# Tracked sludge dredging robot

**Who needs it, and why**
- Contractors who clean culverts, settling tanks and ponds. Today they drain them and send people in with shovels.
- They want a remotely driven crawler that works on the bottom, loosens settled sludge and pumps it ashore.

**What it must do**
- Clean a strip 800 mm wide, at 3 to 15 m/min.
- Deliver 80 m³/h against 15 m of head, and pass 40 mm solids.
- Work in liquid from 0.4 m to 30 m deep.
- Climb a 20° ramp; on the level, tow 30 m of filled discharge hose (1.5 kN).
- Stop and hold its position if control or supply is lost.
- Light the way ahead in drained culverts.

**Getting it to the job**
- Pass a 1.0 x 1.0 m opening; at most 2.0 m long without its tether.
- At most 500 kg, hoisted on a four-leg sling.

**What it connects to**
- Our surface station: oil at 16 MPa, 70 L/min; 24 V, up to 8 A; RS-485 control.
- Site water for cleaning: 1 MPa, 45 L/min.
- Discharge hoses with 3 inch cam-and-groove couplings.

**Environment and service**
- Gritty, corrosive sludge of up to 1.2 kg/L; rinsed after each job.
- Parts that the grit wears out are changed on site with hand tools.

**Volume and cost**
- 40 a year, built to order.
- Works cost at most €25,000, with at most €12,000 of tooling in all.

**Our shop and suppliers**
- Plate, welding, machining and assembly in house. Foundries, forges, moulders, gear cutters, heat treaters, platers, electronics assemblers and hydraulic dealers are within reach.

# The design

**Seventy litres a minute**

The station's oil decides more than anything else. At 16 MPa, 70 L/min is 18.7 kW, and pump, digging and travel must share it at the same time. Lifting 80 m³/h of 1.2 kg/L sludge by 15 m takes 0.022 × 1200 × 9.81 × 15 = 3.9 kW in the liquid. A slurry pump wastes about half, so I give it 50 L/min. A 22.5 cm³ gear motor then turns at about 2090 rpm and gives 38 N m, or 8.3 kW.

For loosening the sludge I consider water jets, but the site's 45 L/min at 1 MPa carries only 0.75 kW. A cross auger on a 160 cm³ orbital motor gets 220 N m at 70 rpm, 1.6 kW, from 11.2 L/min. Two hub drives at 4.2 L/min each bring the sum to 69.6. Each of these lines has its own flow regulator or pressure compensator, so a stalled auger doesn't rob the tracks. Travel is halved while the head lifts.

**The pump has to sit low**

In 0.4 m of liquid the impeller must be covered. A pump inside the body would stand on a floor 350 mm up, above the tracks' cross members, and its impeller's top would lie near 430 mm. It would also need a flexible suction line that passes 40 mm stones. So the pump rides on the head, upright, directly behind the auger. With the head level its impeller's top is about 355 mm up.

The auger is 200 mm across, with opposite-handed flights that feed the middle. The hood's trough keeps 8 mm from them, so that stones don't wedge. Three openings of 41 mm between grille bars lead into a short throat of at most 140 cm². There 80 m³/h rises at 1.6 m/s, which should carry the stones along.

A motor in line with the auger would stand 152 mm outside the side plate and make the machine about 980 mm wide, for a 1.0 m opening. I fold it back over the hood and drive by chain. A gear case would do too, but the cost aim favours two stock 13-tooth sprockets and a 16B chain. At the 275 N m relief the pull is 275 / 0.053 = 5.2 kN, against the chain's 60 kN. A second bearing outside the sprocket shares that pull, so the stub's cross pin carries torque only.

**Tracks, lift and twist**

Bought 180 mm rubber tracks run on a 900 mm wheelbase. The sprocket's pitch radius is 137.5 mm, so 390 N m gives 2.8 kN a side. At 440 kg a 20° ramp needs 1.48 kN in all, or 2.15 kN with 200 kg of water and sludge aboard, and the towed hose 1.5 kN. Grip runs out before torque does.

Two arms carry the head on pivots between the tracks, and two 40/22 cylinders raise it by pulling. Each pulls 876 mm² × 16 MPa = 14 kN. The lever is 266 mm at its worst, at the bottom of the travel, which gives over 7 kN m for the pair. Head and 50 kg of sludge need less than 1 kN m. The head swings from 14° below level to 10° above.

The cylinders are teed to one valve and pull alike, so they resist no roll. With 2000 N on one skid, 382 mm off the middle, 764 N m goes into the pivots as 2.45 kN up on one side and down on the other. The open 3 mm hood is a poor torsion member, so I pass a 60.3 x 3 tube through both arms and weld it in. If all 764 N m were torque in the tube, its shear stress would be about 52 MPa.

**A hull that lets the water in**

A sealed body at 30 m would carry 0.3 MPa on 3 mm plates: some 190 kN on the floor alone. It would also displace 0.15 m³, and in sludge that lifts 1.8 kN, two fifths of the robot's weight. So the body floods through three fine screens, and its plates bear no depth pressure. The lid is sealed only to keep sludge out. A spray pipe rinses the floor after each job, and each screen comes off as a wash-out door.

Only the electronics stay dry, in a milled aluminium box with an O-ring. Its 6 mm lid spans a 152 x 216 mm pocket and sees about 90 MPa at 30 m of water, or 105 in 1.2 kg/L sludge; 6061-T6 yields at 240. The valve coils are potted. Zinc anodes protect the aluminium box and manifold among all the stainless.

**What forty a year can pay for**

€12,000 of tooling rules out dies and moulds for the hull. Nearly everything is 304 plate, laser-cut, bent and TIG-welded, which asks for flat developments, bend reliefs and pin holes reamed in line after welding. 304 needs no coating that grit would strip. Chlorides can pit it, though: the buyer has yet to state the sludge's content, and a high one calls for 316L.

The pump, with its curved passages, and the tracks' idlers are the main exceptions. They are sand-cast from simple patterns, with draft and with stock on the machined faces: volute in ductile iron, bearing housing and idlers in cast iron, impeller in 42CrMo4, hardened after its soft machining. The wear plate, blade and skids are 450 HB plate and bolt on. Tracks, hub drives, motors, cylinders, valves, bearings and seals are bought.

**Hoses, assembly, service**

Inside the body, joints are made only at the manifold, under the hatch. The hoses run unbroken through grommets or arrive on bolted port plates. A welded eye takes the tether's strain wire. The slurry hose is 80 mm across and rated for a 200 mm bend radius, so its stern bracket is turned 20° toward the hose's bow.

Chassis, body and head are welded separately. The wheels, drives and tracks go on, the complete head is pinned in, and the body is bolted on top. Manifold and valves come down through the 650 x 436 mm hatch, then the hoses, the control box and the lid. On site, four M6 bolts drop the throat's door with its grille, and M8 screws free the blade and skids.

**Check against the brief**

- **Strip of 800 mm:** met by the blade; to be tested for the flights. The head is 816 mm over its side plates, which covers the tracks, and 798 mm between them. A blade with the skids beside it would scrape only 736 mm. So the skids stand further back, and ahead of them the blade widens to 800 mm, its ends in notches in the side plates. The flights reach across 700 mm; whether they clear the ends is to be tested.
- **Speed:** 15 m/min follows from 4.2 L/min before leakage, and proportional valves give the low end; to be tested. To make up for leakage, the travel valves open as far as 4.4 L/min each, which takes the 0.4 L/min that is left, about 5%; the same test shows whether that is enough.
- **80 m³/h at 15 m:** not shown. I estimate 17 m, but the robot's own 65 mm hose carries this flow at 6.7 m/s, and each velocity head lost there costs 2.3 m. Its losses must be worked out, then the pump tested; under 15 m, hose or impeller must grow.
- **40 mm solids:** the grille passes 41 mm and the volute leaves 44 mm round the vanes; to be tested with stones.
- **Depth:** 0.4 m covers the impeller with the head level. 30 m is to be tested on the control box and seals.
- **20° ramp:** torque is ample, but the approach angle is only about 13° with the head right up. The foot of a 20° ramp needs a transition, so this is missed as it stands. The head must rise further, with its cylinders moved or replaced, since they are all but shut at the top. How far it must rise, and whether the pump then clears the bow and the slurry hose keeps within its rating, has to be worked out. The model below doesn't have this yet, and it holds up the release.
- **Towing:** met on torque; grip in sludge is to be tested, here and on the ramp. Both take about a third of the dry weight; tracks that slip need deeper lugs.
- **Stop and hold:** met on the level if the 24 V or the oil fails: the valves spring to centre without current, a hydraulic lock holds the head and the hub brakes close. On a 20° ramp each brake must hold 2150 × 0.1375 / 2 = 148 N m, which its supplier has yet to confirm. If only the RS-485 signal is lost, the board's controller times out after half a second, 132 mm of travel at most with the valves at 4.4 L/min, and switches the coils off; to be tested.
- **Light:** two 18 W lamps look ahead over the head; whether they show enough of the floor is to be tested, or they must move.
- **Size:** met, at about 1.79 m long, 0.89 m wide and 0.8 m high, couplings and hose bow included.
- **Mass:** the pieces add up to about 425 kg, and I allow 15 for hoses, cables and oil. That makes 440 kg, under 500 kg. Four lugs take the sling. For a front one, half of the dry robot, 2.2 kN, would be too little: it leaves the liquid with up to 150 kg of water and 50 kg of sludge, which makes 640 × 9.81 / 2 = 3.14 kN. The sling's legs must be at least 1 m long, as the manual says; they then lean 24°. I reckon with 25°, a pull of 3.5 kN, of which 1.46 kN is sideways. At its bolts the lug's foot then bends with 3.14 × 17 + 1.46 × 47.5 = 123 N m. A 10 mm foot would see 160 MPa, a factor of only 3.2 to the 520 MPa at which 304 breaks. At 12 mm it sees 111 MPa, a factor of 4.7, and each M8 bolt takes up to 6.3 kN of its 25.6, so both keep the factor of 4 that I want for lifting. Every robot passes a proof lift at one and a half times the 640 kg. On site it is held at the surface until the body has drained, to hang at 440 + 50 = 490 kg; that weight, and whether silted screens let the water out, must be checked on the hook.
- **Supplies:** met for current, with 5.5 A. The oil comes to 69.6 L/min, or all 70 once travel takes the rest, which leaves nothing for errors in the regulators; so their flows are measured and set on every machine before it leaves the works. With all ten water jets open the pressure settles near 0.75 MPa, and a valve shuts off the track jets.
- **Discharge:** met, with a 3 inch cam-and-groove coupling.
- **Wear parts on site:** met for blade, skids and grille. To be tested for the rest: impeller and wear plate come out only with the pump lifted off, and the auger's flights are welded on, so it is changed whole.
- **Cost and tooling:** not costed. Stock drives, cut plate and sand patterns serve both, but both must be added up from quotes before release.

Two more points stay open on the first machine. With the head right up, the slurry hose could bend close to its rating if it leans on the lid; under 200 mm, its length or bracket must change. And the hood should be inspected for a permanent set after standing on one skid; its stress has to be worked out first, and a hood that sets needs stiffening.

design.py (build123d, millimetres) builds the pieces and their assembly, and ends with product, the parts list, where each made piece names the folder of its shop programs. Its other words: bodies: what moves as one, the first standing still; joins: how the copies of a body hold; joints: a tree, each at 0 in the pose drawn; stops: copies that meet at the end of a range; loops: pins that close a linkage; couples: gears, screws, belts and cables; rolls: how it runs on the floor; springs: their two ends; cables: drawn only; order: each copy with the way it comes from, and how far; show: about six seconds of the product at work; along: threaded on before the wire is fixed; digs: goes into the ground; yearly: how many are made in a year; spec: the ratings, loads, sizes and flows of such a product; drives: what moves each axis; tools: tool points with their payload. Part 1 of 5:

FILE: design.py
"""Tracked sludge dredging robot, 800 mm cleaning width.

x is forward, y to the robot's left, z up; the origin lies on the floor, midway between sprocket and idler.
The head has its own frame (u forward, w up) on the auger's axis. Of each pair, copy 1 is the right one.
"""
from collections import defaultdict
from functools import cache
from math import asin, atan2, cos, degrees, dist, hypot, pi, radians, sin, sqrt, tan

from build123d import *


# ---------------------------------------------------------------- standards
M3, M5, M6, M8, M10, M12, M16, M20 = (3, 0.5), (5, 0.8), (6, 1), (8, 1.25), (10, 1.5), (12, 1.75), (16, 2), (20, 2.5)
M12_FINE, M16_FINE, M35_FINE = (12, 1.5), (16, 1.5), (35, 1.5)
G1_8, G1_4, G1_2, G3_4, G3 = (9.73, 0.907), (13.16, 1.337), (20.96, 1.814), (26.44, 1.814), (87.88, 2.309)  # ISO 228
CLEAR = {5: 5.5, 6: 6.6, 8: 9, 10: 11, 12: 13.5, 20: 22}
HEXAGON = {6: (10, 4, 5.2), 8: (13, 5.3, 6.8), 10: (16, 6.4, 8.4), 12: (18, 7.5, 10.8), 16: (24, 10, 14.8), 20: (30, 12.5, 18)}  # flats, head, nut
BOLT_FLANGE = {8: (13, 17, 1.6, 8), 10: (15, 21.8, 2, 10), 12: (16, 26, 2.4, 12)}  # DIN 6921: flats, flange, its rim, height
CAP_HEAD = {5: (8.5, 4), 6: (10, 5), 8: (13, 6), 10: (16, 8), 12: (18, 10)}  # ISO 4762: head, key
WASHER_T, SPRING_WASHER = {10: 2, 12: 2.5}, {12: (21.1, 12.2)}  # ISO 7089; DIN 127: outside, bore
BEARINGS = {6204: (20, 47, 14, 28.6), 7307: (35, 80, 21, 52)}  # bore, outside, width, inner ring
WHEEL_SEAT, K5, H7, H6 = BEARINGS[6204][1] - 0.02, 0.01, 0.02, -0.01  # a turning ring is pressed (wheels: N7, bearings with C3 play), a standing one slides
RECESS, RECESS_W = 1.55, 2.6  # for a 2 mm O-ring, squeezed 22%
HOSE = {G1_4: 14, G1_2: 22, G3_4: 28}  # outside; compact wire-braid hose, 21 MPa, which bends to 2.5 diameters
HOSE_END = {G1_4: (11, 19, 8, 18, 42, 7), G1_2: (14, 27, 10, 27, 55, 12), G3_4: (15, 32, 12, 34, 65, 17)}  # stud, flats, hexagon, ferrule, length, bore
HOSE_BEND = {G1_4: (38, 16, 50), G1_2: (72, 26, 68), G3_4: (53, 28, 80)}  # 90 degree end: rise, radius, reach
SOCKET = {G1_4: (20, 26), G1_2: (28, 32), G3_4: (35, 36)}  # weld-in socket: outside, length
GROMMET = {G1_4: 26, G1_2: 34}  # its hole passes the hose's end
ELBOW = {G1_2: (27, 16, 27, 31, 7), G3_4: (33, 19, 33, 37, 8), G3: (74, 52, 96, 102, 9)}  # centre to face, radius, body, band, band's width
BEND_R = {2: 2, 3: 4, 4: 5}  # inside radius by thickness, 304 on the brake
SIDES = (-1, 1)  # right, left

# ---------------------------------------------------------------- running gear
TRACK_W, TRACK_PITCH, TRACK_LINKS, TRACK_Y = 180, 72, 37, 315
WHEELBASE, AXLE_Z, TEETH = 900, 162, 12
PITCH_R = TEETH * TRACK_PITCH / (2 * pi)
WHEEL_R, TOOTH_R, CARCASS_R, TREAD_R, GUIDE_R = 119, 141, 143, 134, 100.5  # roller path, tooth tip, belt's back, tread's root, guide lug's tip
SPROCKET_T, DRIVE_PILOT, DRIVE_PCD, DRIVE_SCREWS, DRIVE_FIRST = 15, 140, 157, 8, 22.5
DRIVE_FLANGE, DRIVE_SEAT, DRIVE_END, DRIVE_PORT = 178, -50, -150, 36  # along the drive from the sprocket's middle
DRIVE_PLATE_T, GUSSET_T, GUSSET_Z = 12, 8, 58
BEAM_W, BEAM_T, BEAM_X, BEAM_Z = 140, 3, (-290, 525), (70, 240)
BEAM_IN, BEAM_END_T = BEAM_W - 2 * BEAM_T, 8
WINDOW, WINDOW_AT = (84, 46), (47, 184)
ROLLER_XS, ROLLER_R, ROLLER_W, ROLLER_SEAT = (-185, 5, 195), 45, 124, 40
ROLLER_Z = AXLE_Z - WHEEL_R + ROLLER_R
ROLLER_WAIST, ROLLER_HUB, ROLLER_TREAD, WHEEL_BORE, SLEEVE_L = (46, 62), 58, 25, 38, 13  # the waist clears the guide lugs
FORK_W, FORK_H, FORK_T, FORK_X, FORK_BACK_T = 132, 56, 10, 263, 12
FORK_IN = FORK_W - 2 * FORK_T
IDLER_SEAT = FORK_IN / 2 - SLEEVE_L - BEARINGS[6204][2]
IDLER_RIM, IDLER_RIM_R, IDLER_WEB, IDLER_HUB = 20, 108, 9, (62, 103)
GUIDE, GUIDE_X = 12, (300, 500)
RECOIL, SPRING_WIRE, SPRING_D, SPRING_COILS, SPRING_L, SPRING_FREE, SPRING_GUIDE = 15, 12, 72, 5, 125, 140, (42, 3)
SEAT_T, WALL_T, WALL_H, ROD_X, ROD_L = 8, 10, 100, 303, 200
SEAT_X = FORK_X - SPRING_L
ADJUSTER_D, ADJUSTER_X, ADJUSTER_RAM, ADJUSTER_TRAVEL = 45, (-41, 70), 30, (-36, 40)  # back to fit the track, forward as it stretches
BRACE_T, BRACE_H = 8, 37
CROSS_XS, CROSS_T, CROSS_Z, CROSS_TOP, CROSS_FLANGE = (-235, 260), 4, 150, 380, 64
CROSS_W = 2 * TRACK_Y - BEAM_W
SILL, SILL_L, SILL_YS, SILL_IN = (30, 15), 420, (-150, -50, 50, 150), 38
SILL_XS = (CROSS_XS[0] + SILL_IN, CROSS_XS[1] - SILL_IN)
SIDE_T, SIDE_FOOT, SIDE_TOP = 3, 231, 178  # the chassis side leans from this height on the beam to this y under the flanges

# ---------------------------------------------------------------- body
# It fills with screened water, so that its plates bear no pressure and it doesn't lift the robot off its tracks. The lid is sealed, so that no sludge
# gets in; a spray pipe rinses the silt out after each job, and zinc anodes guard the aluminium and iron
BODY_X, BODY_Y, FLOOR_Z, TOP_Z, SKIN = (-595, 340), 350, 350, 602, 3
KNEE_Z, BROW_Z, SHOULDER, BROW = 502, 527, 42, 54  # where the walls turn in, and by how many degrees: sides and stern, bow
TUCK_H, TUCK = 36, 20  # the stern's lower edge
FLOOR_SCREENS, VENT_SCREEN, MESH_T = [(-470, -60), (60, -60)], (75, 115), 0.8  # x, y; up the rear shoulder, y
LIMBER, LIMBER_YS = (60, 11), (-230, -60, 60, 230)  # through the ribs, at the floor
FRAME_T, LID_T = 10, 5
LID, LID_X, HATCH = (730, 516), -133, (650, 436)
HATCH_CORNER, LID_SEAL, LID_SEAL_OUT = 12, (8, 2.5), 1  # a rubber strip, squeezed 20%, and its way from the hatch
LAND_T, LAND_OUT = 2, 12  # the bolts and the lugs' feet bear on this steel rim outside the strip
LID_Z = TOP_Z + LAND_T + LID_T
LID_PITCH, LID_ROW, LID_END, LID_END_YS = 77, 238, 346, (-214, -140, -70, 0, 70, 140, 214)
LID_BOLTS = [(k * LID_PITCH, s * LID_ROW) for s in SIDES for k in range(-4, 5)] + [(s * LID_END, y) for s in SIDES for y in LID_END_YS]
LUG_BOLTS = ((4 * LID_PITCH, LID_ROW), (LID_END, LID_END_YS[-1]))
LUG_W, LUG_H, LUG_T, LUG_FOOT_T, LUG_TOE, LUG_EYE, SLING_LEAN = 64, 58, 8, 12, (16, 13), (25, 35), 25
RIB_XS, RIB_T, RIB_POST, RIB_WINDOW_Z = (-350, -90, SILL_XS[1]), 3, (125, 145, 310), (372, 562)
OUTLET_PLATE, OUTLET_T, OUTLET_Z, FOOT_T, OUTLET_BOLT_YS = (120, 136), 8, 678, 10, LID_END_YS[1:3]
OUTLET_SKEW, OUTLET_TOE, OUTLET_HEEL = 20, 28, 110  # the bracket is turned toward the hose's bow and set back, which eases the bends
EYE_AT, EYE_FOOT, EYE_T = (-553, 328), (-578, -425), 8  # for the tether's strain wire

# ---------------------------------------------------------------- head
AUGER_AT, HEAD_TILT, LIFT_RANGE = (805, 214), 8, (-22, 2)
HEAD = Pos(AUGER_AT[0], 0, AUGER_AT[1]) * Rot(0, -HEAD_TILT, 0)
HOOD_U, HOOD_R, HOOD_T, HOOD_Y, HOOD_LIP, HOOD_TOE = 28, 139, 3, 399, 64, 107
TROUGH_R, TROUGH_END, HOOD_FLAT = HOOD_R - HOOD_U, 264, 4  # below the axis the hood keeps 8 from the flights, so that no stone wedges
CROWN_R = HOOD_R - HOOD_FLAT
CROWN = (CROWN_R - TROUGH_R, HOOD_FLAT)
# The trough laps onto a bar that carries the wear blade and two skids. Places on it count forward from the trough's end
SCRAPER_SLOPE, SCRAPER_LAP, SCRAPER_BAR, SCRAPER_BAR_T = 270 - TROUGH_END, 6, (-2, 48), 10
BLADE, BLADE_T, BLADE_L, BLADE_BEVEL, BLADE_LAND = (8, 78), 8, 800, 35, 2
BLADE_BACK, BLADE_ROOM = (736, 56), (39, 68, -122)  # its width between the skids, and how far forward that goes; the notch for its ends in the side plates: u from, to, w of its top
BLADE_SCREWS = [((k - 3.5) * 96, 27) for k in range(8)]
SKID_Y, SKID_T, SKID_SOLE, SKID_SCREWS, SKID_GRIP = 382, 20, HOOD_R + 4, (16, 36), 6  # the soles keep the blade 6 off the floor
END_T, TOWER_T, TOWER = 6, 12, (85, 320)
GRILLE, GRILLE_BAR, MOUTH = 41, 8, (215, 254)  # passes 40 mm solids; the mouth, in degrees round the trough, ends 80 above the floor
PIVOT, ARM_Y, ARM_T, BOSS_D, BUSH_D = (330, 215), 156, 10, 44, 25
ARM_WRAP = (138, 225)  # the arms' seams, in degrees round the hood: they reach down behind the blade
TORQUE_TUBE_AT, TORQUE_TUBE_Y = (-372, 52), ARM_Y + ARM_T / 2 + 5  # it stands out of each arm for a fillet weld
PIN_D, EYE_W, CLEVIS_GAP, CLEVIS_T = 20, 29, 30, 8
CLEVIS_W = CLEVIS_GAP + 2 * CLEVIS_T
RAM_Y, RAM_TOP, RAM_FOOT = 305, (447, 476), (-87, 143)  # the top on the body, the foot on the head
RAM_BORE, RAM_ROD, RAM_D, RAM_PORTS, RAM_PORT_H = 40, 22, 50, (58, 190), 34
BRACKET_Z = (403, 522)
DECK_W, DECK_T, DECK_Y = 130, 8, 95
THROAT_Y, THROAT_T, THROAT_TOP, THROAT_HEEL = 1.5 * GRILLE + GRILLE_BAR, 6, 114, (-140, -116)  # 140 cm2 at most: 1.6 m/s at 80 m3/h, which carries 40 mm stones
DOOR_T, DOOR_U, DOOR_FLANGE, DOOR_BOLTS = 4, (-152, -15), (-142, -80, -84), [(-128, -96), (-94, -96)]  # the throat's bottom; its flanges' ends and top
AUGER_R, CORE_D, CORE_WALL, FLIGHT_T, FLIGHT_PITCH, FLIGHTS, FLIGHT_FROM = 100, 60.3, 3, 4, 128, 5, 30
CORE_Y, HUB_COLLAR, HUB_PLUG, STUB_D, STUB_FROM, COUPLING_PIN = 332, 26, 24, 30, 310, 10
UCF_SQUARE, UCF_BOLTS, UCF_FLANGE, UCF_DEPTH, UCF_RING = 108, 83, 14, 31, 40  # UCF206
CHAIN_PITCH, CHAIN_TEETH, CHAIN_LEAN, CHAIN_Y, CHAIN_W = 25.4, 13, 10, 433, 37  # 16B-1, 30 links: 60 kN against a pull of 5.2
CHAIN_SPAN, CHAIN_R, TAKE_UP = 8.5 * CHAIN_PITCH, CHAIN_PITCH / 2 / sin(pi / CHAIN_TEETH), (-1, 13)
CHAIN_TIP_R, CHAIN_HUB, CHAIN_WHEEL_L, CHAIN_TOOTH_W = 58.5, 78, 40, 16
CHAIN_WHEEL_Y = CHAIN_Y + CHAIN_TOOTH_W / 2 - CHAIN_WHEEL_L
CASE_R, CASE_T, CASE_H, CASE_FLANGE_T, CASE_SPAN = 69, 2, 40, 5, CHAIN_SPAN + TAKE_UP[1]
CASE_Y = HOOD_Y + TOWER_T + CASE_FLANGE_T
# A second bearing, in the plane of the case's lid, takes the chain's pull with the first, so that the stub's pin carries torque only
STUB_BEARING_Y, CASE_BOSS, CASE_BOSS_BORE = CASE_Y + CASE_H + (CASE_T - BEARINGS[6204][2]) / 2, (58, 21), 17.5
CASE_BOSS_Y = STUB_BEARING_Y - 2
SLIDE, SLIDE_T, SLIDE_BOLTS = (166, 150, 290), 12, [(x, h) for x in (-68, 68) for h in (193, 269)]  # across the chain, and up it from the auger
SAE_A_PILOT, SAE_A_BOLTS, SPLINE = 82.55, 106.4, (21.5, 25.3, 6.25)  # 1 inch SAE 6B: root, tip, width

# ---------------------------------------------------------------- pump, along its axis from the volute's middle
PUMP_AT = (-224, 184)
PUMP = HEAD * Pos(PUMP_AT[0], 0, PUMP_AT[1])
VOLUTE_R, VOLUTE_H, VOLUTE_WALL, VOLUTE_SHIFT = 160, 41, 9, (2, 6)  # 44 clear round the vanes, widening from the outlet on
FOOT_Z, FOOT_R, FOOT_BORE, FOOT_BOLT_R, FOOT_ANGLES = DECK_W - PUMP_AT[1], 131, 214, 119, (55, 125, 235, 305)
PAD_Z, COVER_R, COVER_T, COVER_PILOT, COVER_PCD = 50, 110, 14, 130, 190
SPOUT_AT, SPOUT_R, SPOUT_Z, SPOUT_BORE = (116, -116), 52, 81, 72
BRANCH_WEB, BRANCH_WEB_T = [(154, -104, 24), (136, 0, 36)], 10  # along the front of the branch, on the parting: x, y, r of its ends
SPOUT_SEAT, SPOUT_DEPTH, SPOUT_SEAL, SPOUT_SEAL_DEPTH = 82, 30, 78, 40  # the press fit, and under it a narrower bore for the O-ring, which so passes clear of the screws' holes
NECK_D, NECK_Z, ADAPTER_D, ADAPTER_Z, ADAPTER_PCD = 120, 123, 140, 148, 102
NECK_PILOT, NECK_TOP, HOUSING_BORE = 116, 131, BEARINGS[7307][1]  # the neck goes on inside the adapter and centres it
ADAPTER_ANGLES, EYE_ANGLES = (45, 135, 225, 315), (67, 247)
SEAL_D, SEAL_SEAT, SEAL_Z, SEAL_PLATE_D, SEAL_PLATE_Z, OIL_ANGLES = 25, (40, 7), (37, 61), 124, (27, 36, 41), (88, 160)  # a double seal in an oil bath
OIL_Z, OIL_DOME = 75, (67, 12, 80)  # the plugs stand above the upper faces, in a ring of air: its middle, width and roof
NUT_Z, SHAFT_Z = NECK_TOP - 0.1, (-11, 141)  # the adapter shuts the outer rings in
BEARING_Z = NUT_Z - 2 * BEARINGS[7307][2]  # two angular contact bearings, back to back
IMPELLER_R, IMPELLER_Z, VANES, VANE_Z, SHROUD_T, IMPELLER_BORE = 105, (-12, 24), 3, -32, 10, 20
WEAR_T, INLET_D, WEAR_SCREW_R = 20, 110, 95  # 4 inch inlet
PUMP_SPLINE, SPLINE_PLAY = (16.2, 19.05, 4.75), 0.25  # 3/4 inch SAE 6B, greased; its play takes up the 0.1 that the pilots may be off centre
GEAR_MOTOR_H, GEAR_PORT = 100, 19
RISER_Z, SLURRY_HOSE = 294, 80

# ---------------------------------------------------------------- valves and electrics
MANIFOLD, MANIFOLD_X, STATION, BAR = (110, 290, 112), -230, 48, (30, 12)  # as wide as the sandwich valves, so that these overhang no hexagon
MANIFOLD_Z = FLOOR_Z + SKIN + BAR[1] + MANIFOLD[2]  # its top face
MANIFOLD_BOLT_XS, MANIFOLD_BOLT_YS = (-42, 42), (-132, 132)  # beyond the stacks, so that the block comes out with them on
MANIFOLD_BOLTS = [(x, y) for y in MANIFOLD_BOLT_YS for x in MANIFOLD_BOLT_XS]
# The large ports lie at the ends, where a spanner swings freely from the side; on each face, ports are 45 apart upward and 96 across.
STATIONS = {"pump": (-2, 1, G1_2), "right track": (-1, -1, G1_4), "lift": (0, 1, G1_4), "left track": (1, -1, G1_4), "auger": (2, 1, G1_2)}  # place, face, ports
PORT_DEPTHS, GALLERY_X, GALLERY_DEPTH, GALLERY_D = (20, 65), 17, 90, 19.15
CETOP_SCREWS, CETOP_AB, CETOP_PT = [(-21.5, -15.5), (19, -16.25), (19, 16.25), (-21.5, 15.5)], 8.75, 10.4  # ISO 4401-03, from the middle of the ports
VALVE_H, SANDWICH_H, STACK_SCREW, STACK_TAP = 42, 40, 95, 15
ANODE, ANODE_SCREWS, ANODE_TAP = (100, 30, 20), [(-30, 0), (30, 0)], 12  # their screws bear in bare threads
SHELF_Z, SHELF_T, SHELF_Y, CLINCH_D = 515, 2, 143, 6.4
BOX, BOX_WALL, BOX_FLOOR, BOX_CORNER, BOX_LID_T = (188, 252, 40), 18, 10, 12, 6  # 90 MPa in its lid at 30 m
BOX_AT = Pos((RIB_XS[1] + RIB_XS[2]) / 2, 0, SHELF_Z)
BOX_SCREWS = [(a * x, b * y) for x, y in ((88, 42), (88, 88), (54, 120)) for a in SIDES for b in SIDES]
BOX_MOUNTS = [(a * 86, b * 118) for a in SIDES for b in SIDES]
BOX_CORD, BOX_GROOVE, BOX_LAND = 3, (4, 2.3), 4.5  # the O-ring, squeezed 23%; from the pocket to the groove's middle
BOARD, BOARD_T, BOARD_CORNER, BOARD_HOLE, BOARD_X, SPACER = (120, 170), 1.6, 3, 3.2, 6, (6, 3.2, 4)
BOARD_POSTS = [(x, y) for x in (-54, 54) for y in (-79, 79)] + [(-54, -14), (-54, 42), (54, 0), (4, -79)]
PLUG_Z = BOX_FLOOR + SPACER[2] + BOARD_T + 5  # where the wires enter the board's plugs
VALVE_PLUGS = {name: (-49, place * 28) for name, (place, _, _) in STATIONS.items()}
TETHER_PLUG, LAMP_PLUGS, PROBE_PLUG = (28, -74), [(-32, -74), (-12, -74)], (-12, 74)
PROBE_AT = (40, 98)

# ---------------------------------------------------------------- ways through the walls
# No joint is made up inside the body but at the manifold, under the hatch: hoses run unbroken through grommets, or come in on a plate.
BOW_PORTS = {"drain": (G1_4, -40, 404), "pump in": (G1_2, 70, 432), "pump out": (G1_2, 115, 420), "auger in": (G1_2, 205, 420), "auger out": (G1_2, 165, 398)}  # hose, y, z
FLOOR_PORTS = [(-WHEELBASE / 2 + k * DRIVE_PORT, s * (TRACK_Y + DRIVE_END - HOSE_BEND[G1_4][0])) for s in SIDES for k in (-1, 0, 1)]  # two lines and the drain
PORT_PLATES = {"supply": ((144, 48), {"pressure": (G3_4, 48), "drain": (G1_2, -22)}), "return": ((48, 48), {"return": (G3_4, 0)}),  # the wall's window; the sockets along it
               "lift": ((84, 27), {"rod": (G1_4, -28), "cap": (G1_4, 28)}), "screen": ((140, 56), {})}
PORT_T, PORT_BOLT, STERN_PLATES, STERN_Z, LIFT_PLATE = 6, 14, {"supply": -233, "return": 185}, 460, (26, 120)
GLAND_UP, TETHER_X, TETHER_Y, LAMP_GLAND_YS = 80, -900, -200, (-75, -110)
STERN_GLANDS = [(M16_FINE, TETHER_Y)] + [(M12_FINE, y) for y in LAMP_GLAND_YS]

# ---------------------------------------------------------------- conduit rail, lamps, water
RAIL_D, RAIL_WALL, RAIL_Y, RAIL_LIFT, RAIL_UP, RAIL_FALL = 26.9, 2.6, -370, 20, (14, 64), 2.3
RAIL_ENDS, RAIL_SOCKET_Y, ENGAGED = (-165, 352), 145, 13
LAMP_X, LAMP_Y, LAMP_PIVOT, LAMP_W, STIRRUP_T, STIRRUP_UP = 348, 300, 20, 82, 3, 30
WATER_D, WATER_WALL, WASH_Y, WASH_Z, WASH_X = 21.3, 2.6, -385, 428, (-468, 270)
NOZZLE_XS, WASH_CLAMP_XS, COCK_X, WATER_TEE_X = (-386, -64, 209), (-346, 154), -483, -549
WATER_COUPLING, WATER_COUPLING_WAY = (-735, -350, 512), (-0.72, 0.1, 0.68)
HOSE_CLAMP_XS, HOSE_CLAMP_Z = (-430, 130), 465  # on the left flank
RINSE_X, RINSE_Y, RINSE_Z, RINSE_JETS, RINSE_PITCH, RINSE_DIP = (-620, 310), RIB_POST[2] - WATER_D / 2, 430, 12, 75, 15  # inside the body, jets across the floor
SPRAY_AT, SPRAY_Y, SPRAY_CLAMP_Y, TWIN_PITCH, JETS, JET_PITCH = (78, 166), (-392, 352), 286, 34, 7, 80
HANDSET = Pos(-58, 14, LID_Z) * Rot(0, 0, 6)

UP, DOWN = (Align.CENTER, Align.CENTER, Align.MIN), (Align.CENTER, Align.CENTER, Align.MAX)
CUT = Mode.SUBTRACT


# ================================================================ helpers
def polar(r, angle, centre=(0, 0)):
    return centre[0] + r * cos(radians(angle)), centre[1] + r * sin(radians(angle))


def aimed(point, way, x_dir=None):
    """A place whose Z points along way."""
    return Plane(point, x_dir or ((0, 1, 0) if Vector(way).X else (1, 0, 0)), way).location


def upright(x, y, z):
    """A place for a plate that is drawn in side view."""
    return aimed((x, y, z), (0, -1, 0))


def spot(place, x=0, y=0, z=0):
    return (place * Pos(x, y, z)).position


def on_head(u, y, w):
    return spot(HEAD, u, y, w)


def in_head(x, z):
    p = spot(HEAD.inverse(), x, 0, z)
    return p.X, p.Z


def on_stern(up, y, out=0):
    """A place on the rear shoulder: X down the slope, Z out of it."""
    return Pos(BODY_X[0], y, KNEE_Z) * Rot(0, SHOULDER - 90, 0) * Pos(up, 0, out) * Rot(0, 0, 180)


def on_bow(up, y, out=0):
    return Pos(BODY_X[1], y, BROW_Z) * Rot(0, 90 - BROW, 0) * Pos(-up, 0, out)


def outline(*points, plane=Plane.XY):
    with BuildSketch(plane) as sketch:
        Polygon(*points, align=None)
    return sketch.sketch


def stepped(start, outside, inside=(), edge=0.5):
    """Half section of a round piece about Z. outside, inside: (diameter, as far as z); outer corners are chamfered by edge."""
    def wall(steps):
        starts = [start] + [z for _, z in steps]
        return [Vector(d / 2, z) for (d, end), begin in zip(steps, starts) for z in (begin, end)]

    corners, points = wall(outside) + wall(inside or [(0, outside[-1][1])])[::-1], []
    for a, b, c in zip(corners[-1:] + corners, corners, corners[1:] + corners[:1]):
        broken = edge and b.X and (b - a).cross(c - b).Z > 0 and min((b - a).length, (c - b).length) > 2 * edge
        points += [b + (a - b).normalized() * edge, b + (c - b).normalized() * edge] if broken else [b]
    return outline(*points, plane=Plane.XZ)


def hull(circles, points=()):
    """The taut outline round circles (x, y, r) and points."""
    discs = [(Vector(x, y), r) for x, y, r in circles] + [(Vector(p), 0) for p in points]
    ends = []
    for a, ra in discs:
        for b, rb in discs:
            if (b - a).length > abs(ra - rb):
                along, lean = (b - a).normalized(), (ra - rb) / (b - a).length
                out = along * lean + Vector(along.Y, -along.X) * sqrt(1 - lean ** 2)
                if all((c - a).dot(out) + r <= ra + 1e-6 for c, r in discs):
                    ends.append((atan2(out.Y, out.X), a + out * ra, b + out * rb))
    corners = [p for _, a, b in sorted(ends, key=lambda e: e[0]) for p in (a, b)]
    with BuildSketch() as sketch:
        Polygon(*[p for p, q in zip(corners, corners[1:] + corners[:1]) if (p - q).length > 1e-6], align=None)
        for x, y, r in circles:
            with Locations((x, y)):
                Circle(r)
    return sketch.sketch


def setback(angle, t):
    """From a bend's outer corner to the end of the flat."""
    return (BEND_R[t] + t) * tan(radians(abs(angle)) / 2)


def fold(flat, at, angle, t, span, r=None):
    """Bends the sheet that lies on the plane flat (z 0 to t) at y = at, from x = span[0] to span[1]; gives the next flange's plane."""
    r = r or BEND_R[t]
    centre = flat.from_local_coords((0, at, t + r if angle > 0 else -r))
    axis = Axis(centre, flat.x_dir if angle > 0 else -flat.x_dir)
    edge = Plane(flat.from_local_coords((sum(span) / 2, at, t / 2)), flat.x_dir, flat.y_dir)
    revolve(Face.make_rect(span[1] - span[0], t, edge), axis, abs(angle))
    origin = centre + (flat.from_local_coords((0, at, 0)) - centre).rotate(axis, abs(angle))
    return Plane(origin, flat.x_dir, flat.z_dir.rotate(axis, abs(angle)))


class Drilled(BasePartObject):
    """A blind hole along -Z that ends in the drill's point; with a thread, tapped that deep."""

    def __init__(self, d, depth, thread=None, tapped=0, point=140):
        mouth = [(thread[0] / 2, 1), (thread[0] / 2, -tapped), (d / 2, -tapped)] if thread else [(d / 2, 1)]
        section = outline((0, 1), *mouth, (d / 2, -depth), (0, -depth - d / 2 * tan(radians(90 - point / 2))), plane=Plane.XZ)
        super().__init__(Solid.revolve(section.face(), 360, Axis.Z), mode=CUT)


def tap_drill(thread):
    return round(round((thread[0] - thread[1]) * 20 + 0.1) / 20, 2) if thread[0] % 1 else round(thread[0] - thread[1] + 0.01, 1)


class Tapped(Drilled):
    def __init__(self, thread, depth):
        super().__init__(tap_drill(thread), round(depth + 2 * thread[1] + 0.5), thread, depth)


class LeadIn(BasePartObject):
    """A chamfer on the mouth of a bore that runs along -Z."""

    def __init__(self, d, size):
        super().__init__(Solid.make_cone(d / 2 + size, d / 2, size, Plane.XY.reverse()), mode=CUT)


class Hexagon(BasePartObject):
    """A chamfered hexagon (or other polygon) standing on z = 0."""

    def __init__(self, flats, height, sides=6, mode=Mode.ADD):
        corner = flats / 2 / cos(pi / sides)
        drop = min((corner - flats / 2) * 0.8, height / 3)
        prism = Solid.extrude(Face(Wire.make_polygon([polar(corner, k * 360 / sides) for k in range(sides)])), (0, 0, height))
        blank = outline((0, 0), (flats / 2 - 0.1, 0), (corner + 0.1, drop), (corner + 0.1, height - drop), (flats / 2 - 0.1, height), (0, height), plane=Plane.XZ)
        super().__init__(prism & Solid.revolve(blank.face(), 360, Axis.Z), mode=mode)


# ================================================================ places that follow from the sizes
PIVOT_UW = in_head(*PIVOT)
RAM_LINE = on_head(RAM_FOOT[0], 0, RAM_FOOT[1]) - Vector(RAM_TOP[0], 0, RAM_TOP[1])
RAM_L = RAM_LINE.length
RAM_ANGLE = degrees(atan2(-RAM_LINE.Z, RAM_LINE.X))
RAM_STROKE = (-11, 109)  # 120 in all
RAIL_REAR, RAIL_FRONT = spot(on_stern(RAIL_UP[0], RAIL_Y, RAIL_LIFT)), spot(on_bow(RAIL_UP[1], RAIL_Y, RAIL_LIFT))
RAIL = Pos(RAIL_REAR) * Rot(0, RAIL_FALL, 0)
RAIL_RUN, _, RAIL_RISE = spot(RAIL.inverse(), *RAIL_FRONT)
INTO_ELBOW = ELBOW[G3_4][0] - ENGAGED
RAIL_PIPES = {"side": round(RAIL_RUN - 2 * INTO_ELBOW), "riser": round(RAIL_RISE - 2 * INTO_ELBOW), "rear": RAIL_ENDS[0] - RAIL_Y - INTO_ELBOW,
              "front": RAIL_SOCKET_Y - 6 + LAMP_Y - INTO_ELBOW, "end": RAIL_ENDS[1] - RAIL_SOCKET_Y - 6}
LAMP_Z = RAIL_FRONT.Z
CASE = Rot(0, -CHAIN_LEAN, 0)


# ================================================================ running gear
def on_track(run):
    """A place on the wheels' centre line, run mm along the track's pitch line forward of the top's middle: X along the belt, Z out of it."""
    half, lap = WHEELBASE / 2, WHEELBASE + pi * PITCH_R
    turns, run = divmod(run + half, lap)
    place = Pos(run - half, 0, 0) if run < WHEELBASE else Pos(half, 0, 0) * Rot(0, degrees((run - WHEELBASE) / PITCH_R), 0)
    return Rot(0, 180 * turns, 0) * place


@cache
def make_track():
    half = TRACK_W / 2
    edge = [(56, WHEEL_R), (half, 130), (half, 140), (60, CARCASS_R)]
    with BuildPart() as lugs:  # one link's slanted tread lugs and guide lugs
        with BuildSketch(Plane.XY.offset(TREAD_R)):
            Polygon((-38, 89), (-5, 89), (16, 56), (32, 55), (32, 29), (15, 27), (15, 13), (-13, 13), (-13, 27), (-24, 29), (-24, 55), (-18, 57), align=None)
        extrude(amount=AXLE_Z - TREAD_R)
        draft(lugs.faces().filter_by(Axis.Z, reverse=True), Plane.XY.offset(TREAD_R), 11)
        extrude(outline((half, CARCASS_R - 2), (half, AXLE_Z + 1), (66, AXLE_Z + 1), plane=Plane.YZ), TRACK_PITCH, both=True, mode=CUT)  # they slope down to the edge
        with BuildSketch(Plane.XY.offset(WHEEL_R + 4)), Locations((0, 21)):
            Rectangle(28, 17)
        extrude(amount=GUIDE_R - WHEEL_R - 4, taper=9)
        mirror(about=Plane.XZ)
    with BuildPart() as track:
        section = edge + [(-y, r) for y, r in reversed(edge)]
        extrude(outline(*section, plane=Plane.YZ), WHEELBASE / 2, both=True)
        revolve(outline(*section, plane=Plane.YZ.offset(WHEELBASE / 2)), Axis((WHEELBASE / 2, 0, 0), (0, 1, 0)), 180)
        mirror(about=Plane.YZ)
        mirror(about=Plane.XY)
        with Locations(*[on_track(TRACK_PITCH * (k + 0.5)) * Pos(0, 0, 130) for k in range(TRACK_LINKS)]):
            Box(32, SPROCKET_T + 3, 34, mode=CUT)  # the teeth reach in between the steel cores
        with Locations(*[on_track(TRACK_PITCH * k) for k in range(TRACK_LINKS)]):
            add(lugs.part)
        with Locations((0, 0, -AXLE_Z)):
            Box(2 * WHEELBASE, 2 * TRACK_W, 10, align=DOWN, mode=CUT)  # the lugs lie flat on the floor
    return track.part


@cache
def make_drive_motor():
    """The hub drive's fixed part: flange, spindle, motor, brake and counterbalance valve"""
    with BuildPart() as motor:
        revolve(stepped(DRIVE_END, [(112, -112), (128, -66), (DRIVE_PILOT - 0.1, DRIVE_SEAT), (DRIVE_FLANGE, DRIVE_SEAT + 15), (146, -24.5), (79.9, 40)], edge=1))
        with Locations((0, 0, DRIVE_SEAT)), PolarLocations(DRIVE_PCD / 2, DRIVE_SCREWS, DRIVE_FIRST):
            Cylinder(M10[0] / 2, 15, align=UP, mode=CUT)
        with Locations((0, 0, DRIVE_END)), GridLocations(DRIVE_PORT, 0, 3, 1):
            Cylinder(G1_4[0] / 2, 14, align=UP, mode=CUT)
    return motor.part


@cache
def make_drive_drum():
    plug_r, plug_angle = 36, -45
    with BuildPart() as drum:
        revolve(stepped(-24, [(DRIVE_FLANGE, -SPROCKET_T / 2), (DRIVE_PILOT - 0.1, SPROCKET_T / 2), (134, 50), (123, 70)], [(80, 41), (0, 70)], edge=1.5))
        revolve(stepped(68, [(111, 70)], [(107, 70)], edge=0), mode=CUT)  # the cover's seam
        with Locations((0, 0, 70)), PolarLocations(plug_r, 2, plug_angle):
            Cylinder(12, 2.5, align=UP)  # fill and drain plugs
        with BuildSketch(Plane.XY.offset(72.5)), PolarLocations(plug_r, 2, plug_angle):
            RegularPolygon(3, 6, major_radius=False)
        extrude(amount=-6, mode=CUT)
        with Locations((0, 0, -24)), PolarLocations(DRIVE_PCD / 2, DRIVE_SCREWS, DRIVE_FIRST):
            Cylinder(M10[0] / 2, 24 - SPROCKET_T / 2, align=UP, mode=CUT)
    return drum.part


@cache
def make_sprocket():
    first = 90 + degrees((6.5 * TRACK_PITCH - WHEELBASE / 2) / PITCH_R)
    with BuildPart() as sprocket:
        with BuildSketch() as plate:
            Circle(WHEEL_R)
            with PolarLocations(0, TEETH, first):
                Polygon((WHEEL_R - 4, -15), (TOOTH_R, -6), (TOOTH_R, 6), (WHEEL_R - 4, 15), align=None)
            fillet([v for v in plate.vertices() if hypot(v.X, v.Y) > WHEEL_R + 1], 4)
            Circle(DRIVE_PILOT / 2, mode=CUT)
            with PolarLocations(DRIVE_PCD / 2, DRIVE_SCREWS, DRIVE_FIRST):
                Circle(CLEAR[10] / 2, mode=CUT)
            with PolarLocations(100, 4, first):
                Circle(6, mode=CUT)
        extrude(amount=SPROCKET_T / 2, both=True)
    return sprocket.part


@cache
def make_left_beam_side():
    """Half of the track beam, a channel that is open below and too deep for the brake; its top lies on z = 0."""
    (rear, front), back = BEAM_X, setback(90, BEAM_T)
    down = lambda z: BEAM_Z[1] - back - z
    with BuildPart() as side:
        top = Plane.XY.offset(-BEAM_T)
        with BuildSketch(top):
            with Locations((rear, 0)):
                Rectangle(front - rear, BEAM_W / 2 - back, align=Align.MIN)
            with Locations((front, 0)):
                RectangleRounded(430, 68, 10, mode=CUT)  # for the idler
        extrude(amount=BEAM_T)
        with BuildSketch(fold(top, BEAM_W / 2 - back, -90, BEAM_T, BEAM_X)) as wall:
            Polygon((rear, 0), (front, 0), (front, down(94)), (WHEELBASE / 2, down(BEAM_Z[0])), (rear, down(BEAM_Z[0])), align=None)
            fillet(wall.vertices().group_by(Axis.X)[-1].sort_by(Axis.Y)[-1], 30)
            with Locations((WINDOW_AT[0], down(WINDOW_AT[1]))):
                RectangleRounded(*WINDOW, 8, mode=CUT)
            with Locations(*[(x, down(ROLLER_Z)) for x in ROLLER_XS]):
                Circle(CLEAR[12] / 2, mode=CUT)
        extrude(amount=BEAM_T)
    return side.part


@cache
def make_right_beam_side():
    with BuildPart() as side:
        add(mirror(make_left_beam_side(), Plane.XZ, mode=Mode.PRIVATE))
    return side.part


@cache
def make_beam_end():
    with BuildPart() as plate:
        with BuildSketch() as sketch:
            Rectangle(BEAM_W + 4, BEAM_Z[1] - BEAM_Z[0] + 4)
            fillet(sketch.vertices().group_by(Axis.Y)[-1], 12)
        extrude(amount=BEAM_END_T)
    return plate.part


@cache
def make_drive_plate():
    reach = WHEELBASE / 2 + BEAM_X[0] - BEAM_END_T
    with BuildPart() as plate:
        with BuildSketch():
            add(hull([(0, 0, 98)], [(reach, -66), (reach, 66)]))
            Circle(DRIVE_PILOT / 2, mode=CUT)
            with PolarLocations(DRIVE_PCD / 2, DRIVE_SCREWS, DRIVE_FIRST):
                Circle(CLEAR[10] / 2, mode=CUT)
        extrude(amount=DRIVE_PLATE_T)
    return plate.part


@cache
def make_drive_gusset():
    """X runs aft from the beam end and Y outward from the drive plate; it clears the hub's flange and the sprocket."""
    across_end = BEAM_W / 2 - DRIVE_SEAT
    with BuildPart() as gusset:
        extrude(outline((0, 0), (76, 0), (76, 8), (16, 38), (16, 70), (6, across_end), (0, across_end)), GUSSET_T / 2, both=True)
    return gusset.part


@cache
def make_roller():
    (waist, gap), half, seat = ROLLER_WAIST, ROLLER_W / 2, WHEEL_SEAT
    rim = gap / 2 + ROLLER_TREAD
    with BuildPart() as roller:
        revolve(stepped(-half, [(ROLLER_HUB, -rim), (2 * ROLLER_R, -gap / 2), (waist, gap / 2), (2 * ROLLER_R, rim), (ROLLER_HUB, half)], [(seat, -ROLLER_SEAT), (WHEEL_BORE, ROLLER_SEAT), (seat, half)], edge=1))
    return roller.part


AXLE_D, AXLE_TAP, AXLE_NIP = 25, 26, 0.5  # the axle ends short of its sleeves, so that the bolts clamp sleeve and bearing to the shoulder
SLEEVE_D, SLEEVE_BORE, SLEEVE_RING = 28, BEARINGS[6204][0] + 0.05, 5.5  # the O-ring's place from the sleeve's outer end
AXLE_GROOVE = round(SLEEVE_BORE - 2 * RECESS, 2)


def axle(width, seat, thread):
    journal, end, groove = BEARINGS[6204][0] + H6, width / 2 - AXLE_NIP, width / 2 - SLEEVE_RING
    with BuildPart() as shaft:
        revolve(stepped(-end, [(journal, -seat), (AXLE_D, seat), (journal, end)]))
        for side in SIDES:
            revolve(stepped(side * groove - RECESS_W / 2, [(AXLE_D, side * groove + RECESS_W / 2)], [(AXLE_GROOVE, side * groove + RECESS_W / 2)], edge=0), mode=CUT)
        with Locations(Pos(0, 0, end), Pos(0, 0, -end) * Rot(180, 0, 0)):
            Tapped(thread, AXLE_TAP)
    return shaft.part


@cache
def make_roller_axle():
    return axle(BEAM_IN, ROLLER_SEAT, M12)


@cache
def make_idler_axle():
    return axle(FORK_IN, IDLER_SEAT, M10)


@cache
def make_seal_sleeve(stock=0):
    """Clamps the bearing's inner ring and carries the seal's lip. stock: on the diameters, which are ground."""
    with BuildPart() as sleeve:
        revolve(stepped(0, [(SLEEVE_D + stock, SLEEVE_L)], [(SLEEVE_BORE - stock, SLEEVE_L)], edge=0.8 + stock / 2))
    return sleeve.part


def idler_casting(stock=0):
    """Rim, web and hub, with draft from the middle plane."""
    hub_r, hub_z, rim, web = IDLER_HUB[0] / 2, IDLER_HUB[1] / 2, IDLER_RIM / 2, IDLER_WEB / 2
    with BuildPart() as wheel:
        with BuildSketch(Plane.XZ) as section:
            Polygon((0, 0), (WHEEL_R + stock * 1.2, 0), (WHEEL_R + stock, rim), (IDLER_RIM_R, rim), (IDLER_RIM_R - 8, web), (hub_r + 1.5, web),
                    (hub_r - 1.5 * stock / (hub_z - web), hub_z + stock), (0, hub_z + stock), align=None)
            fillet([v for v in section.vertices() if abs(v.Y - web) < 0.01], 6)
        revolve()
        mirror(about=Plane.XY)
    return wheel.part


@cache
def make_idler():
    half, seat = IDLER_HUB[1] / 2, WHEEL_SEAT
    with BuildPart() as idler:
        add(idler_casting())
        revolve(stepped(-half, [(seat, -IDLER_SEAT), (WHEEL_BORE, IDLER_SEAT), (seat, half)], edge=0), mode=CUT)
        chamfer([e for e in idler.edges().filter_by(GeomType.CIRCLE) if abs(e.arc_center.Z) > 1 and (e.radius > WHEEL_R - 1 or abs(e.radius - seat / 2) < 0.1 and abs(e.arc_center.Z) > half - 1)], 1)
    return idler.part


@cache
def make_fork_cheek():
    length = WHEELBASE / 2 - FORK_X
    with BuildPart() as cheek:
        with BuildSketch():
            Circle(FORK_H / 2)
            Rectangle(length, FORK_H, align=(Align.MAX, Align.CENTER))
        extrude(amount=-FORK_T)
        CounterSinkHole(CLEAR[10] / 2, 2.24 * M10[0] / 2, counter_sink_angle=90)
    return cheek.part


def bulkhead(width, height, t, hole_at=None, corners=0):
    """With the tensioner's hole at that height."""
    with BuildPart() as plate:
        with BuildSketch() as sketch:
            Rectangle(width, height)
            if corners:
                chamfer(sketch.vertices().group_by(Axis.Y)[-1], corners)
            if hole_at is not None:
                with Locations((0, hole_at)):
                    Circle(CLEAR[20] / 2, mode=CUT)
        extrude(amount=t)
    return plate.part


@cache
def make_fork_back():
    return bulkhead(FORK_IN, FORK_H, FORK_BACK_T, 0)


@cache
def make_tension_wall():
    return bulkhead(BEAM_IN, WALL_H, WALL_T, AXLE_Z - BEAM_Z[1] + BEAM_T + WALL_H / 2, BEND_R[BEAM_T] + 1)


@cache
def make_beam_brace():
    """Carries the cross member on through the beam, above the spring."""
    return bulkhead(BEAM_IN, BRACE_H, BRACE_T, corners=BEND_R[BEAM_T] + 1)


@cache
def make_guide_bar():
    with BuildPart() as bar:
        Box(GUIDE_X[1] - GUIDE_X[0], GUIDE, GUIDE)
    return bar.part


def ring(outside, bore, length, edge=0):
    with BuildPart() as piece:
        revolve(stepped(0, [(outside, length)], [(bore, length)], edge))
    return piece.part


@cache
def make_spring_seat():
    return ring(SPRING_D, M20[0], SEAT_T)  # screwed on the rod


@cache
def make_spring_guide():
    return ring(SPRING_GUIDE[0], SPRING_GUIDE[0] - 2 * SPRING_GUIDE[1], SPRING_L - RECOIL)  # its end stops the fork


@cache
def make_recoil_spring():
    return ring(SPRING_D, SPRING_D - 2 * SPRING_WIRE, SPRING_L)


@cache
def make_cross_member():
    """A Z section; its web lies on z = 0, y is the height above the floor."""
    back, top = setback(90, CROSS_T), FLOOR_Z - SILL[1]
    with BuildPart() as member:
        with BuildSketch():
            half = [(CROSS_W / 2, CROSS_Z + back), (CROSS_W / 2, SIDE_FOOT + 5), (CROSS_TOP / 2, top - back - 8), (CROSS_TOP / 2, top - back)]
            Polygon(*half, *[(-x, y) for x, y in reversed(half)], align=None)
            with Locations((0, (CROSS_Z + top) / 2)):
                SlotOverall(190, 90, mode=CUT)
        extrude(amount=CROSS_T)
        with BuildSketch(fold(Plane.XY, top - back, 90, CROSS_T, (-CROSS_TOP / 2, CROSS_TOP / 2))):
            Rectangle(CROSS_TOP, CROSS_FLANGE - back, align=(Align.CENTER, Align.MIN))
            with Locations(*[(y, SILL_IN - back) for y in SILL_YS]):
                Circle(CLEAR[10] / 2, mode=CUT)
        extrude(amount=CROSS_T)
        with BuildSketch(fold(Plane.XY.rotated((0, 0, 180)), -CROSS_Z - back, -90, CROSS_T, (-CROSS_W / 2, CROSS_W / 2))):
            Rectangle(CROSS_W, 30, align=(Align.CENTER, Align.MIN))
        extrude(amount=CROSS_T)
    return member.part

SIDE_RISE = Vector(0, SIDE_TOP - CROSS_W / 2, FLOOR_Z - SILL[1] - CROSS_T - SIDE_FOOT)


@cache
def make_chassis_side():
    """Closes the bay between beam and cross members, and takes the fore-and-aft loads; its outer face lies on z = 0."""
    with BuildPart() as side:
        with BuildSketch() as sketch:
            Rectangle(CROSS_XS[1] - CROSS_XS[0] - 2 * CROSS_T, SIDE_RISE.length, align=(Align.CENTER, Align.MIN))
            chamfer(sketch.vertices().group_by(Axis.Y)[-1], BEND_R[CROSS_T] + 1)
        extrude(amount=-SIDE_T)
    return side.part


def clevis_plate(shape):
    """A lug with its pin hole at the origin."""
    with BuildPart() as plate:
        with BuildSketch():
            add(shape)
            Circle(PIN_D / 2, mode=CUT)
        extrude(amount=CLEVIS_T / 2, both=True)
    return plate.part


@cache
def make_pivot_lug():
    """It reaches from flange to flange, so that the head's push doesn't bend the web."""
    land = setback(90, CROSS_T) + 2
    return clevis_plate(hull([(0, 0, 28)], [(CROSS_XS[1] - PIVOT[0], z - PIVOT[1]) for z in (CROSS_Z + land, FLOOR_Z - SILL[1] - land)]))


# ================================================================ body
def half_width(z):
    """Inside the flanks, at that height."""
    return min(BODY_Y - SKIN, BODY_Y - (z - KNEE_Z) * tan(radians(SHOULDER)) - SKIN / cos(radians(SHOULDER)))


def bow_x(z):
    return BODY_X[1] - max(z - BROW_Z, 0) * tan(radians(BROW))


def stern_x(z):
    return BODY_X[0] + max(z - KNEE_Z, 0) * tan(radians(SHOULDER)) + max(FLOOR_Z + TUCK_H - z, 0) * tan(radians(TUCK))


@cache
def make_left_flank():
    """Wall and shoulder; the wall's outer face lies on z = 0, y is the height above the floor."""
    back = setback(SHOULDER, SKIN)
    knee, low = KNEE_Z - back, KNEE_Z + back * cos(radians(SHOULDER))
    up = lambda z: (z - low) / cos(radians(SHOULDER))
    with BuildPart() as flank:
        with BuildSketch():
            Polygon((stern_x(FLOOR_Z), FLOOR_Z), (BODY_X[1], FLOOR_Z), (BODY_X[1], knee), (BODY_X[0], knee), (BODY_X[0], FLOOR_Z + TUCK_H), align=None)
        extrude(amount=SKIN)
        with BuildSketch(fold(Plane.XY, knee, SHOULDER, SKIN, BODY_X)):
            Polygon((BODY_X[0], 0), (BODY_X[1], 0), (BODY_X[1], up(BROW_Z)), (bow_x(TOP_Z), up(TOP_Z)), (stern_x(TOP_Z), up(TOP_Z)), align=None)
        extrude(amount=SKIN)
    return flank.part


@cache
def make_right_flank():
    with BuildPart() as flank:
        add(mirror(make_left_flank(), Plane.YZ, mode=Mode.PRIVATE))
    return flank.part


def port_bolts(kind):
    return [(s * (PORT_PLATES[kind][0][0] / 2 + PORT_BOLT), 0) for s in SIDES]


def port_window(kind):
    with BuildSketch() as window:
        RectangleRounded(*PORT_PLATES[kind][0], 10)
        with Locations(*port_bolts(kind)):
            Circle(CLEAR[8] / 2)
    return window.sketch


def end_wall(foot, knee_z, angle, holes, shoulder_holes):
    """A wall with its shoulder, between the flanks; its outer face lies on z = 0, y is the height above the floor, or on the shoulder the way up from the knee."""
    back = setback(angle, SKIN)
    knee, low = knee_z - back, knee_z + back * cos(radians(angle))
    narrow = half_width(low + 1)
    with BuildPart() as wall:
        with BuildSketch():
            seam = (KNEE_Z - setback(SHOULDER, SKIN), KNEE_Z, knee) if knee > KNEE_Z else (KNEE_Z - 8,)  # its edge lies on the flank as far as the bend's relief
            half = [(half_width(z), z) for z in (foot, *seam)] + [(narrow, knee)]
            Polygon(*half, *[(-x, y) for x, y in reversed(half)], align=None)
            add(holes, mode=CUT)
        extrude(amount=SKIN)
        with BuildSketch(fold(Plane.XY, knee, angle, SKIN, (-narrow, narrow))):
            slope = (TOP_Z - low) / cos(radians(angle))
            Polygon((-narrow, 0), (narrow, 0), (half_width(TOP_Z), slope), (-half_width(TOP_Z), slope), align=None)
            with Locations((0, -back)):
                add(shoulder_holes, mode=CUT)
        extrude(amount=SKIN)
    return wall.part


@cache
def make_bow_wall():
    with BuildSketch() as holes:
        for size, y, z in BOW_PORTS.values():
            with Locations((-y, z)):
                Circle(GROMMET[size] / 2)
    with BuildSketch() as windows, Locations(*[(s * LIFT_PLATE[1], LIFT_PLATE[0]) for s in SIDES]):
        add(port_window("lift"))
    return end_wall(FLOOR_Z, BROW_Z, BROW, holes.sketch, windows.sketch)


@cache
def make_stern_wall():
    back, half = setback(TUCK, SKIN), half_width(FLOOR_Z)
    foot = FLOOR_Z + TUCK_H + back
    with BuildSketch() as windows:
        for kind, y in STERN_PLATES.items():
            with Locations((y, STERN_Z)):
                add(port_window(kind))
        with Locations((RINSE_Y, RINSE_Z)):
            Circle(WATER_D / 2 + 0.2)
    with BuildSketch() as holes:
        for thread, y in STERN_GLANDS:
            with Locations((y, GLAND_UP)):
                Circle(thread[0] / 2 + 0.25)
        with Locations(VENT_SCREEN[::-1]):
            add(port_window("screen"))
    with BuildPart() as wall:
        add(end_wall(foot, KNEE_Z, SHOULDER, windows.sketch, holes.sketch))
        with BuildSketch(fold(Plane.XY.rotated((0, 0, 180)), -foot, TUCK, SKIN, (-half, half))):
            Rectangle(2 * half, TUCK_H / cos(radians(TUCK)) - back, align=(Align.CENTER, Align.MIN))
        extrude(amount=SKIN)
    return wall.part


def port_plate(kind):
    (length, width), sockets = PORT_PLATES[kind]
    with BuildPart() as plate:
        with BuildSketch():
            RectangleRounded(length + 4 * PORT_BOLT, width + 10, 6)
            for size, x in sockets.values():
                with Locations((x, 0)):
                    Circle(SOCKET[size][0] / 2 + 0.2, mode=CUT)
            with Locations(*port_bolts(kind)):
                Circle(CLEAR[8] / 2, mode=CUT)
        extrude(amount=PORT_T)
    return plate.part


@cache
def make_supply_plate():
    return port_plate("supply")


@cache
def make_return_plate():
    return port_plate("return")


@cache
def make_lift_plate():
    return port_plate("lift")


def screen_outline():
    (length, width), _ = PORT_PLATES["screen"]
    with BuildSketch() as sketch:
        RectangleRounded(length + 4 * PORT_BOLT, width + 24, 6)
    return sketch.sketch


@cache
def make_screen_frame():
    """Clamps the mesh to the hull from outside; with two bolts out, the window is a wash-out door."""
    with BuildPart() as frame:
        extrude(screen_outline(), PORT_T)
        extrude(port_window("screen"), PORT_T, mode=CUT)
    return frame.part


@cache
def make_screen_mesh():
    with BuildPart() as mesh:
        extrude(screen_outline(), MESH_T)
        with Locations(*port_bolts("screen")):
            Hole(CLEAR[8] / 2)
    return mesh.part


@cache
def make_floor():
    rear, front = stern_x(FLOOR_Z) + SKIN * cos(radians(TUCK)), BODY_X[1] - SKIN
    with BuildPart() as floor:
        with BuildSketch():
            with Locations((rear, 0)):
                Rectangle(front - rear, 2 * half_width(FLOOR_Z), align=(Align.MIN, Align.CENTER))
            with Locations(*FLOOR_PORTS):
                Circle(GROMMET[G1_4] / 2, mode=CUT)
            with Locations(*FLOOR_SCREENS):
                add(port_window("screen"), mode=CUT)
        extrude(amount=SKIN)
    return floor.part


@cache
def make_rib():
    """Ties floor, flanks and top frame together; the front one stands on the sill."""
    foot, under, (low, high), (inner, outer, wing) = FLOOR_Z + SKIN, TOP_Z - FRAME_T, RIB_WINDOW_Z, RIB_POST
    half = [(half_width(foot) - 12, foot), (half_width(foot), foot + 12), (half_width(foot), KNEE_Z - 8), (half_width(KNEE_Z + 6), KNEE_Z + 6), (half_width(under), under)]
    with BuildPart() as rib:
        extrude(outline(*half, *[(-x, y) for x, y in reversed(half)]), RIB_T / 2, both=True)
        with BuildSketch() as windows:
            Polygon((outer, low), (wing, low), (wing, KNEE_Z - 10), (248, high), (outer, high), align=None)
            fillet(windows.vertices(), 16)
            mirror(about=Plane.YZ)
            with Locations((0, (low + high) / 2)):
                RectangleRounded(2 * inner, high - low, 16)
            with Locations(*[(y, foot) for y in LIMBER_YS]):
                RectangleRounded(LIMBER[0], 2 * LIMBER[1], 8)
        extrude(amount=RIB_T, both=True, mode=CUT)
    return rib.part


def round_hatch(out):
    """The outline that runs so far outside the hatch."""
    with BuildSketch() as sketch:
        RectangleRounded(HATCH[0] + 2 * out, HATCH[1] + 2 * out, HATCH_CORNER + out)
    return sketch.sketch


@cache
def make_top_frame():
    rear, front = stern_x(TOP_Z) + SKIN * cos(radians(SHOULDER)), bow_x(TOP_Z) - SKIN * cos(radians(BROW))
    with BuildPart() as frame:
        with BuildSketch():
            with Locations(((front + rear) / 2 - LID_X, 0)):
                RectangleRounded(front - rear, 2 * half_width(TOP_Z - SKIN * sin(radians(SHOULDER))), 3)
            add(round_hatch(0), mode=CUT)
            with Locations(*LID_BOLTS):
                Circle(M8[0] / 2, mode=CUT)
        extrude(amount=-FRAME_T)
    return frame.part


def lid_outline():
    with BuildSketch() as sketch:
        RectangleRounded(*LID, 8)
        with Locations(*LID_BOLTS):
            Circle(CLEAR[8] / 2, mode=CUT)
    return sketch.sketch


@cache
def make_lid_land():
    with BuildPart() as land:
        extrude(lid_outline(), LAND_T)
        extrude(round_hatch(LAND_OUT), LAND_T, mode=CUT)
    return land.part


@cache
def make_lid():
    with BuildPart() as lid:
        extrude(lid_outline(), LID_T)
    return lid.part


@cache
def make_tether_eye():
    with BuildPart() as eye:
        with BuildSketch():
            add(hull([(0, 0, 20)], [(x - EYE_AT[0], FLOOR_Z - EYE_AT[1]) for x in EYE_FOOT]))
            Circle(9, mode=CUT)
        extrude(amount=EYE_T / 2, both=True)
    return eye.part


def tapped_bar(length, section, thread, places):
    with BuildPart() as bar:
        Box(length, *section, align=UP)
        with Locations(*[(x, 0) for x in places]):
            Hole(thread[0] / 2)
    return bar.part


@cache
def make_sill():
    return tapped_bar(SILL_L, SILL, M10, SILL_YS)


@cache
def make_manifold_bar():
    return tapped_bar(MANIFOLD[0] + 10, BAR, M8, MANIFOLD_BOLT_XS)


OUTLET_PITCH = OUTLET_BOLT_YS[1] - OUTLET_BOLT_YS[0]


def bolted_foot(width, toe, heel, pitch, skew=0, t=FOOT_T):
    """Its two bolts lie on the X axis, or skew degrees from it; the upright is welded on at the heel."""
    with BuildPart() as foot:
        with BuildSketch() as sketch:
            with Locations((0, -toe)):
                Rectangle(width, toe + heel, align=(Align.CENTER, Align.MIN))
            fillet(sketch.vertices().group_by(Axis.Y)[0], 5)
            with Locations(Rot(0, 0, skew)), GridLocations(pitch, 0, 2, 1):
                Circle(CLEAR[8] / 2, mode=CUT)
        extrude(amount=t)
    return foot.part


@cache
def make_lug_foot():
    return bolted_foot(LUG_W, LUG_TOE[0], LUG_TOE[1] + LUG_T, dist(*LUG_BOLTS), t=LUG_FOOT_T)


@cache
def make_lifting_lug():
    """y is the height above its foot."""
    with BuildPart() as lug:
        with BuildSketch() as ear:
            Rectangle(LUG_W, LUG_H - LUG_FOOT_T, align=(Align.CENTER, Align.MIN))
            chamfer(ear.vertices().group_by(Axis.Y)[-1], 12)
            fillet(ear.vertices().filter_by_position(Axis.Y, 1, LUG_H), 4)
            with Locations((0, LUG_EYE[1] - LUG_FOOT_T)):
                Circle(LUG_EYE[0] / 2, mode=CUT)
        extrude(amount=LUG_T)
    return lug.part


@cache
def make_outlet_foot():
    return bolted_foot(OUTLET_PLATE[0], OUTLET_TOE, OUTLET_HEEL, OUTLET_PITCH, OUTLET_SKEW)


@cache
def make_outlet_bracket():
    """y is the height above its foot."""
    with BuildPart() as bracket:
        with BuildSketch() as plate:
            Rectangle(OUTLET_PLATE[0], OUTLET_PLATE[1] - FOOT_T, align=(Align.CENTER, Align.MIN))
            fillet(plate.vertices().group_by(Axis.Y)[-1], 8)
            with Locations((0, OUTLET_Z - LID_Z - FOOT_T)):
                Circle(44.5, mode=CUT)
        extrude(amount=OUTLET_T)
    return bracket.part


DIMPLES, DIMPLE_D, DIMPLE_DEPTH = [(x, z) for x, zs in ((-84, (-42, -4, 30)), (-44, (-26, 0, 22))) for z in zs], 8, 0.2


@cache
def make_cylinder_bracket():
    foot = BODY_X[1] - RAM_TOP[0]
    with BuildPart() as bracket:
        add(clevis_plate(hull([(0, 0, 24)], [(foot, z - RAM_TOP[1]) for z in BRACKET_Z])))
        for side in SIDES:
            with Locations(*[aimed((x, z, side * CLEVIS_T / 2), (0, 0, side)) for x, z in DIMPLES]):
                Drilled(DIMPLE_D, DIMPLE_DEPTH, point=118)
    return bracket.part


@cache
def make_shelf():
    length, back = RIB_XS[2] - RIB_XS[1] - RIB_T, setback(90, SHELF_T)
    with BuildPart() as shelf:
        top = Plane.XY.offset(-SHELF_T)
        with BuildSketch(top):
            Rectangle(length, SHELF_Y - back, align=(Align.CENTER, Align.MIN))
        extrude(amount=SHELF_T)
        with BuildSketch(fold(top, SHELF_Y - back, -90, SHELF_T, (-length / 2, length / 2))):
            Rectangle(length, 14, align=(Align.CENTER, Align.MIN))
        extrude(amount=SHELF_T)
        mirror(about=Plane.XZ)
        with BuildSketch():
            RectangleRounded(BOX[0] - 50, BOX[1] - 50, 20)
            with Locations(*BOX_MOUNTS):
                Circle(CLINCH_D / 2)
        extrude(amount=-SHELF_T, mode=CUT)
    return shelf.part


POCKET = (BOX[0] - 2 * BOX_WALL, BOX[1] - 2 * BOX_WALL)
BOX_TAP, BOARD_TAP = 11.5, 5.5
BOX_ANODE = aimed((BOX[0] / 2, 0, BOX[2] / 2), (1, 0, 0))
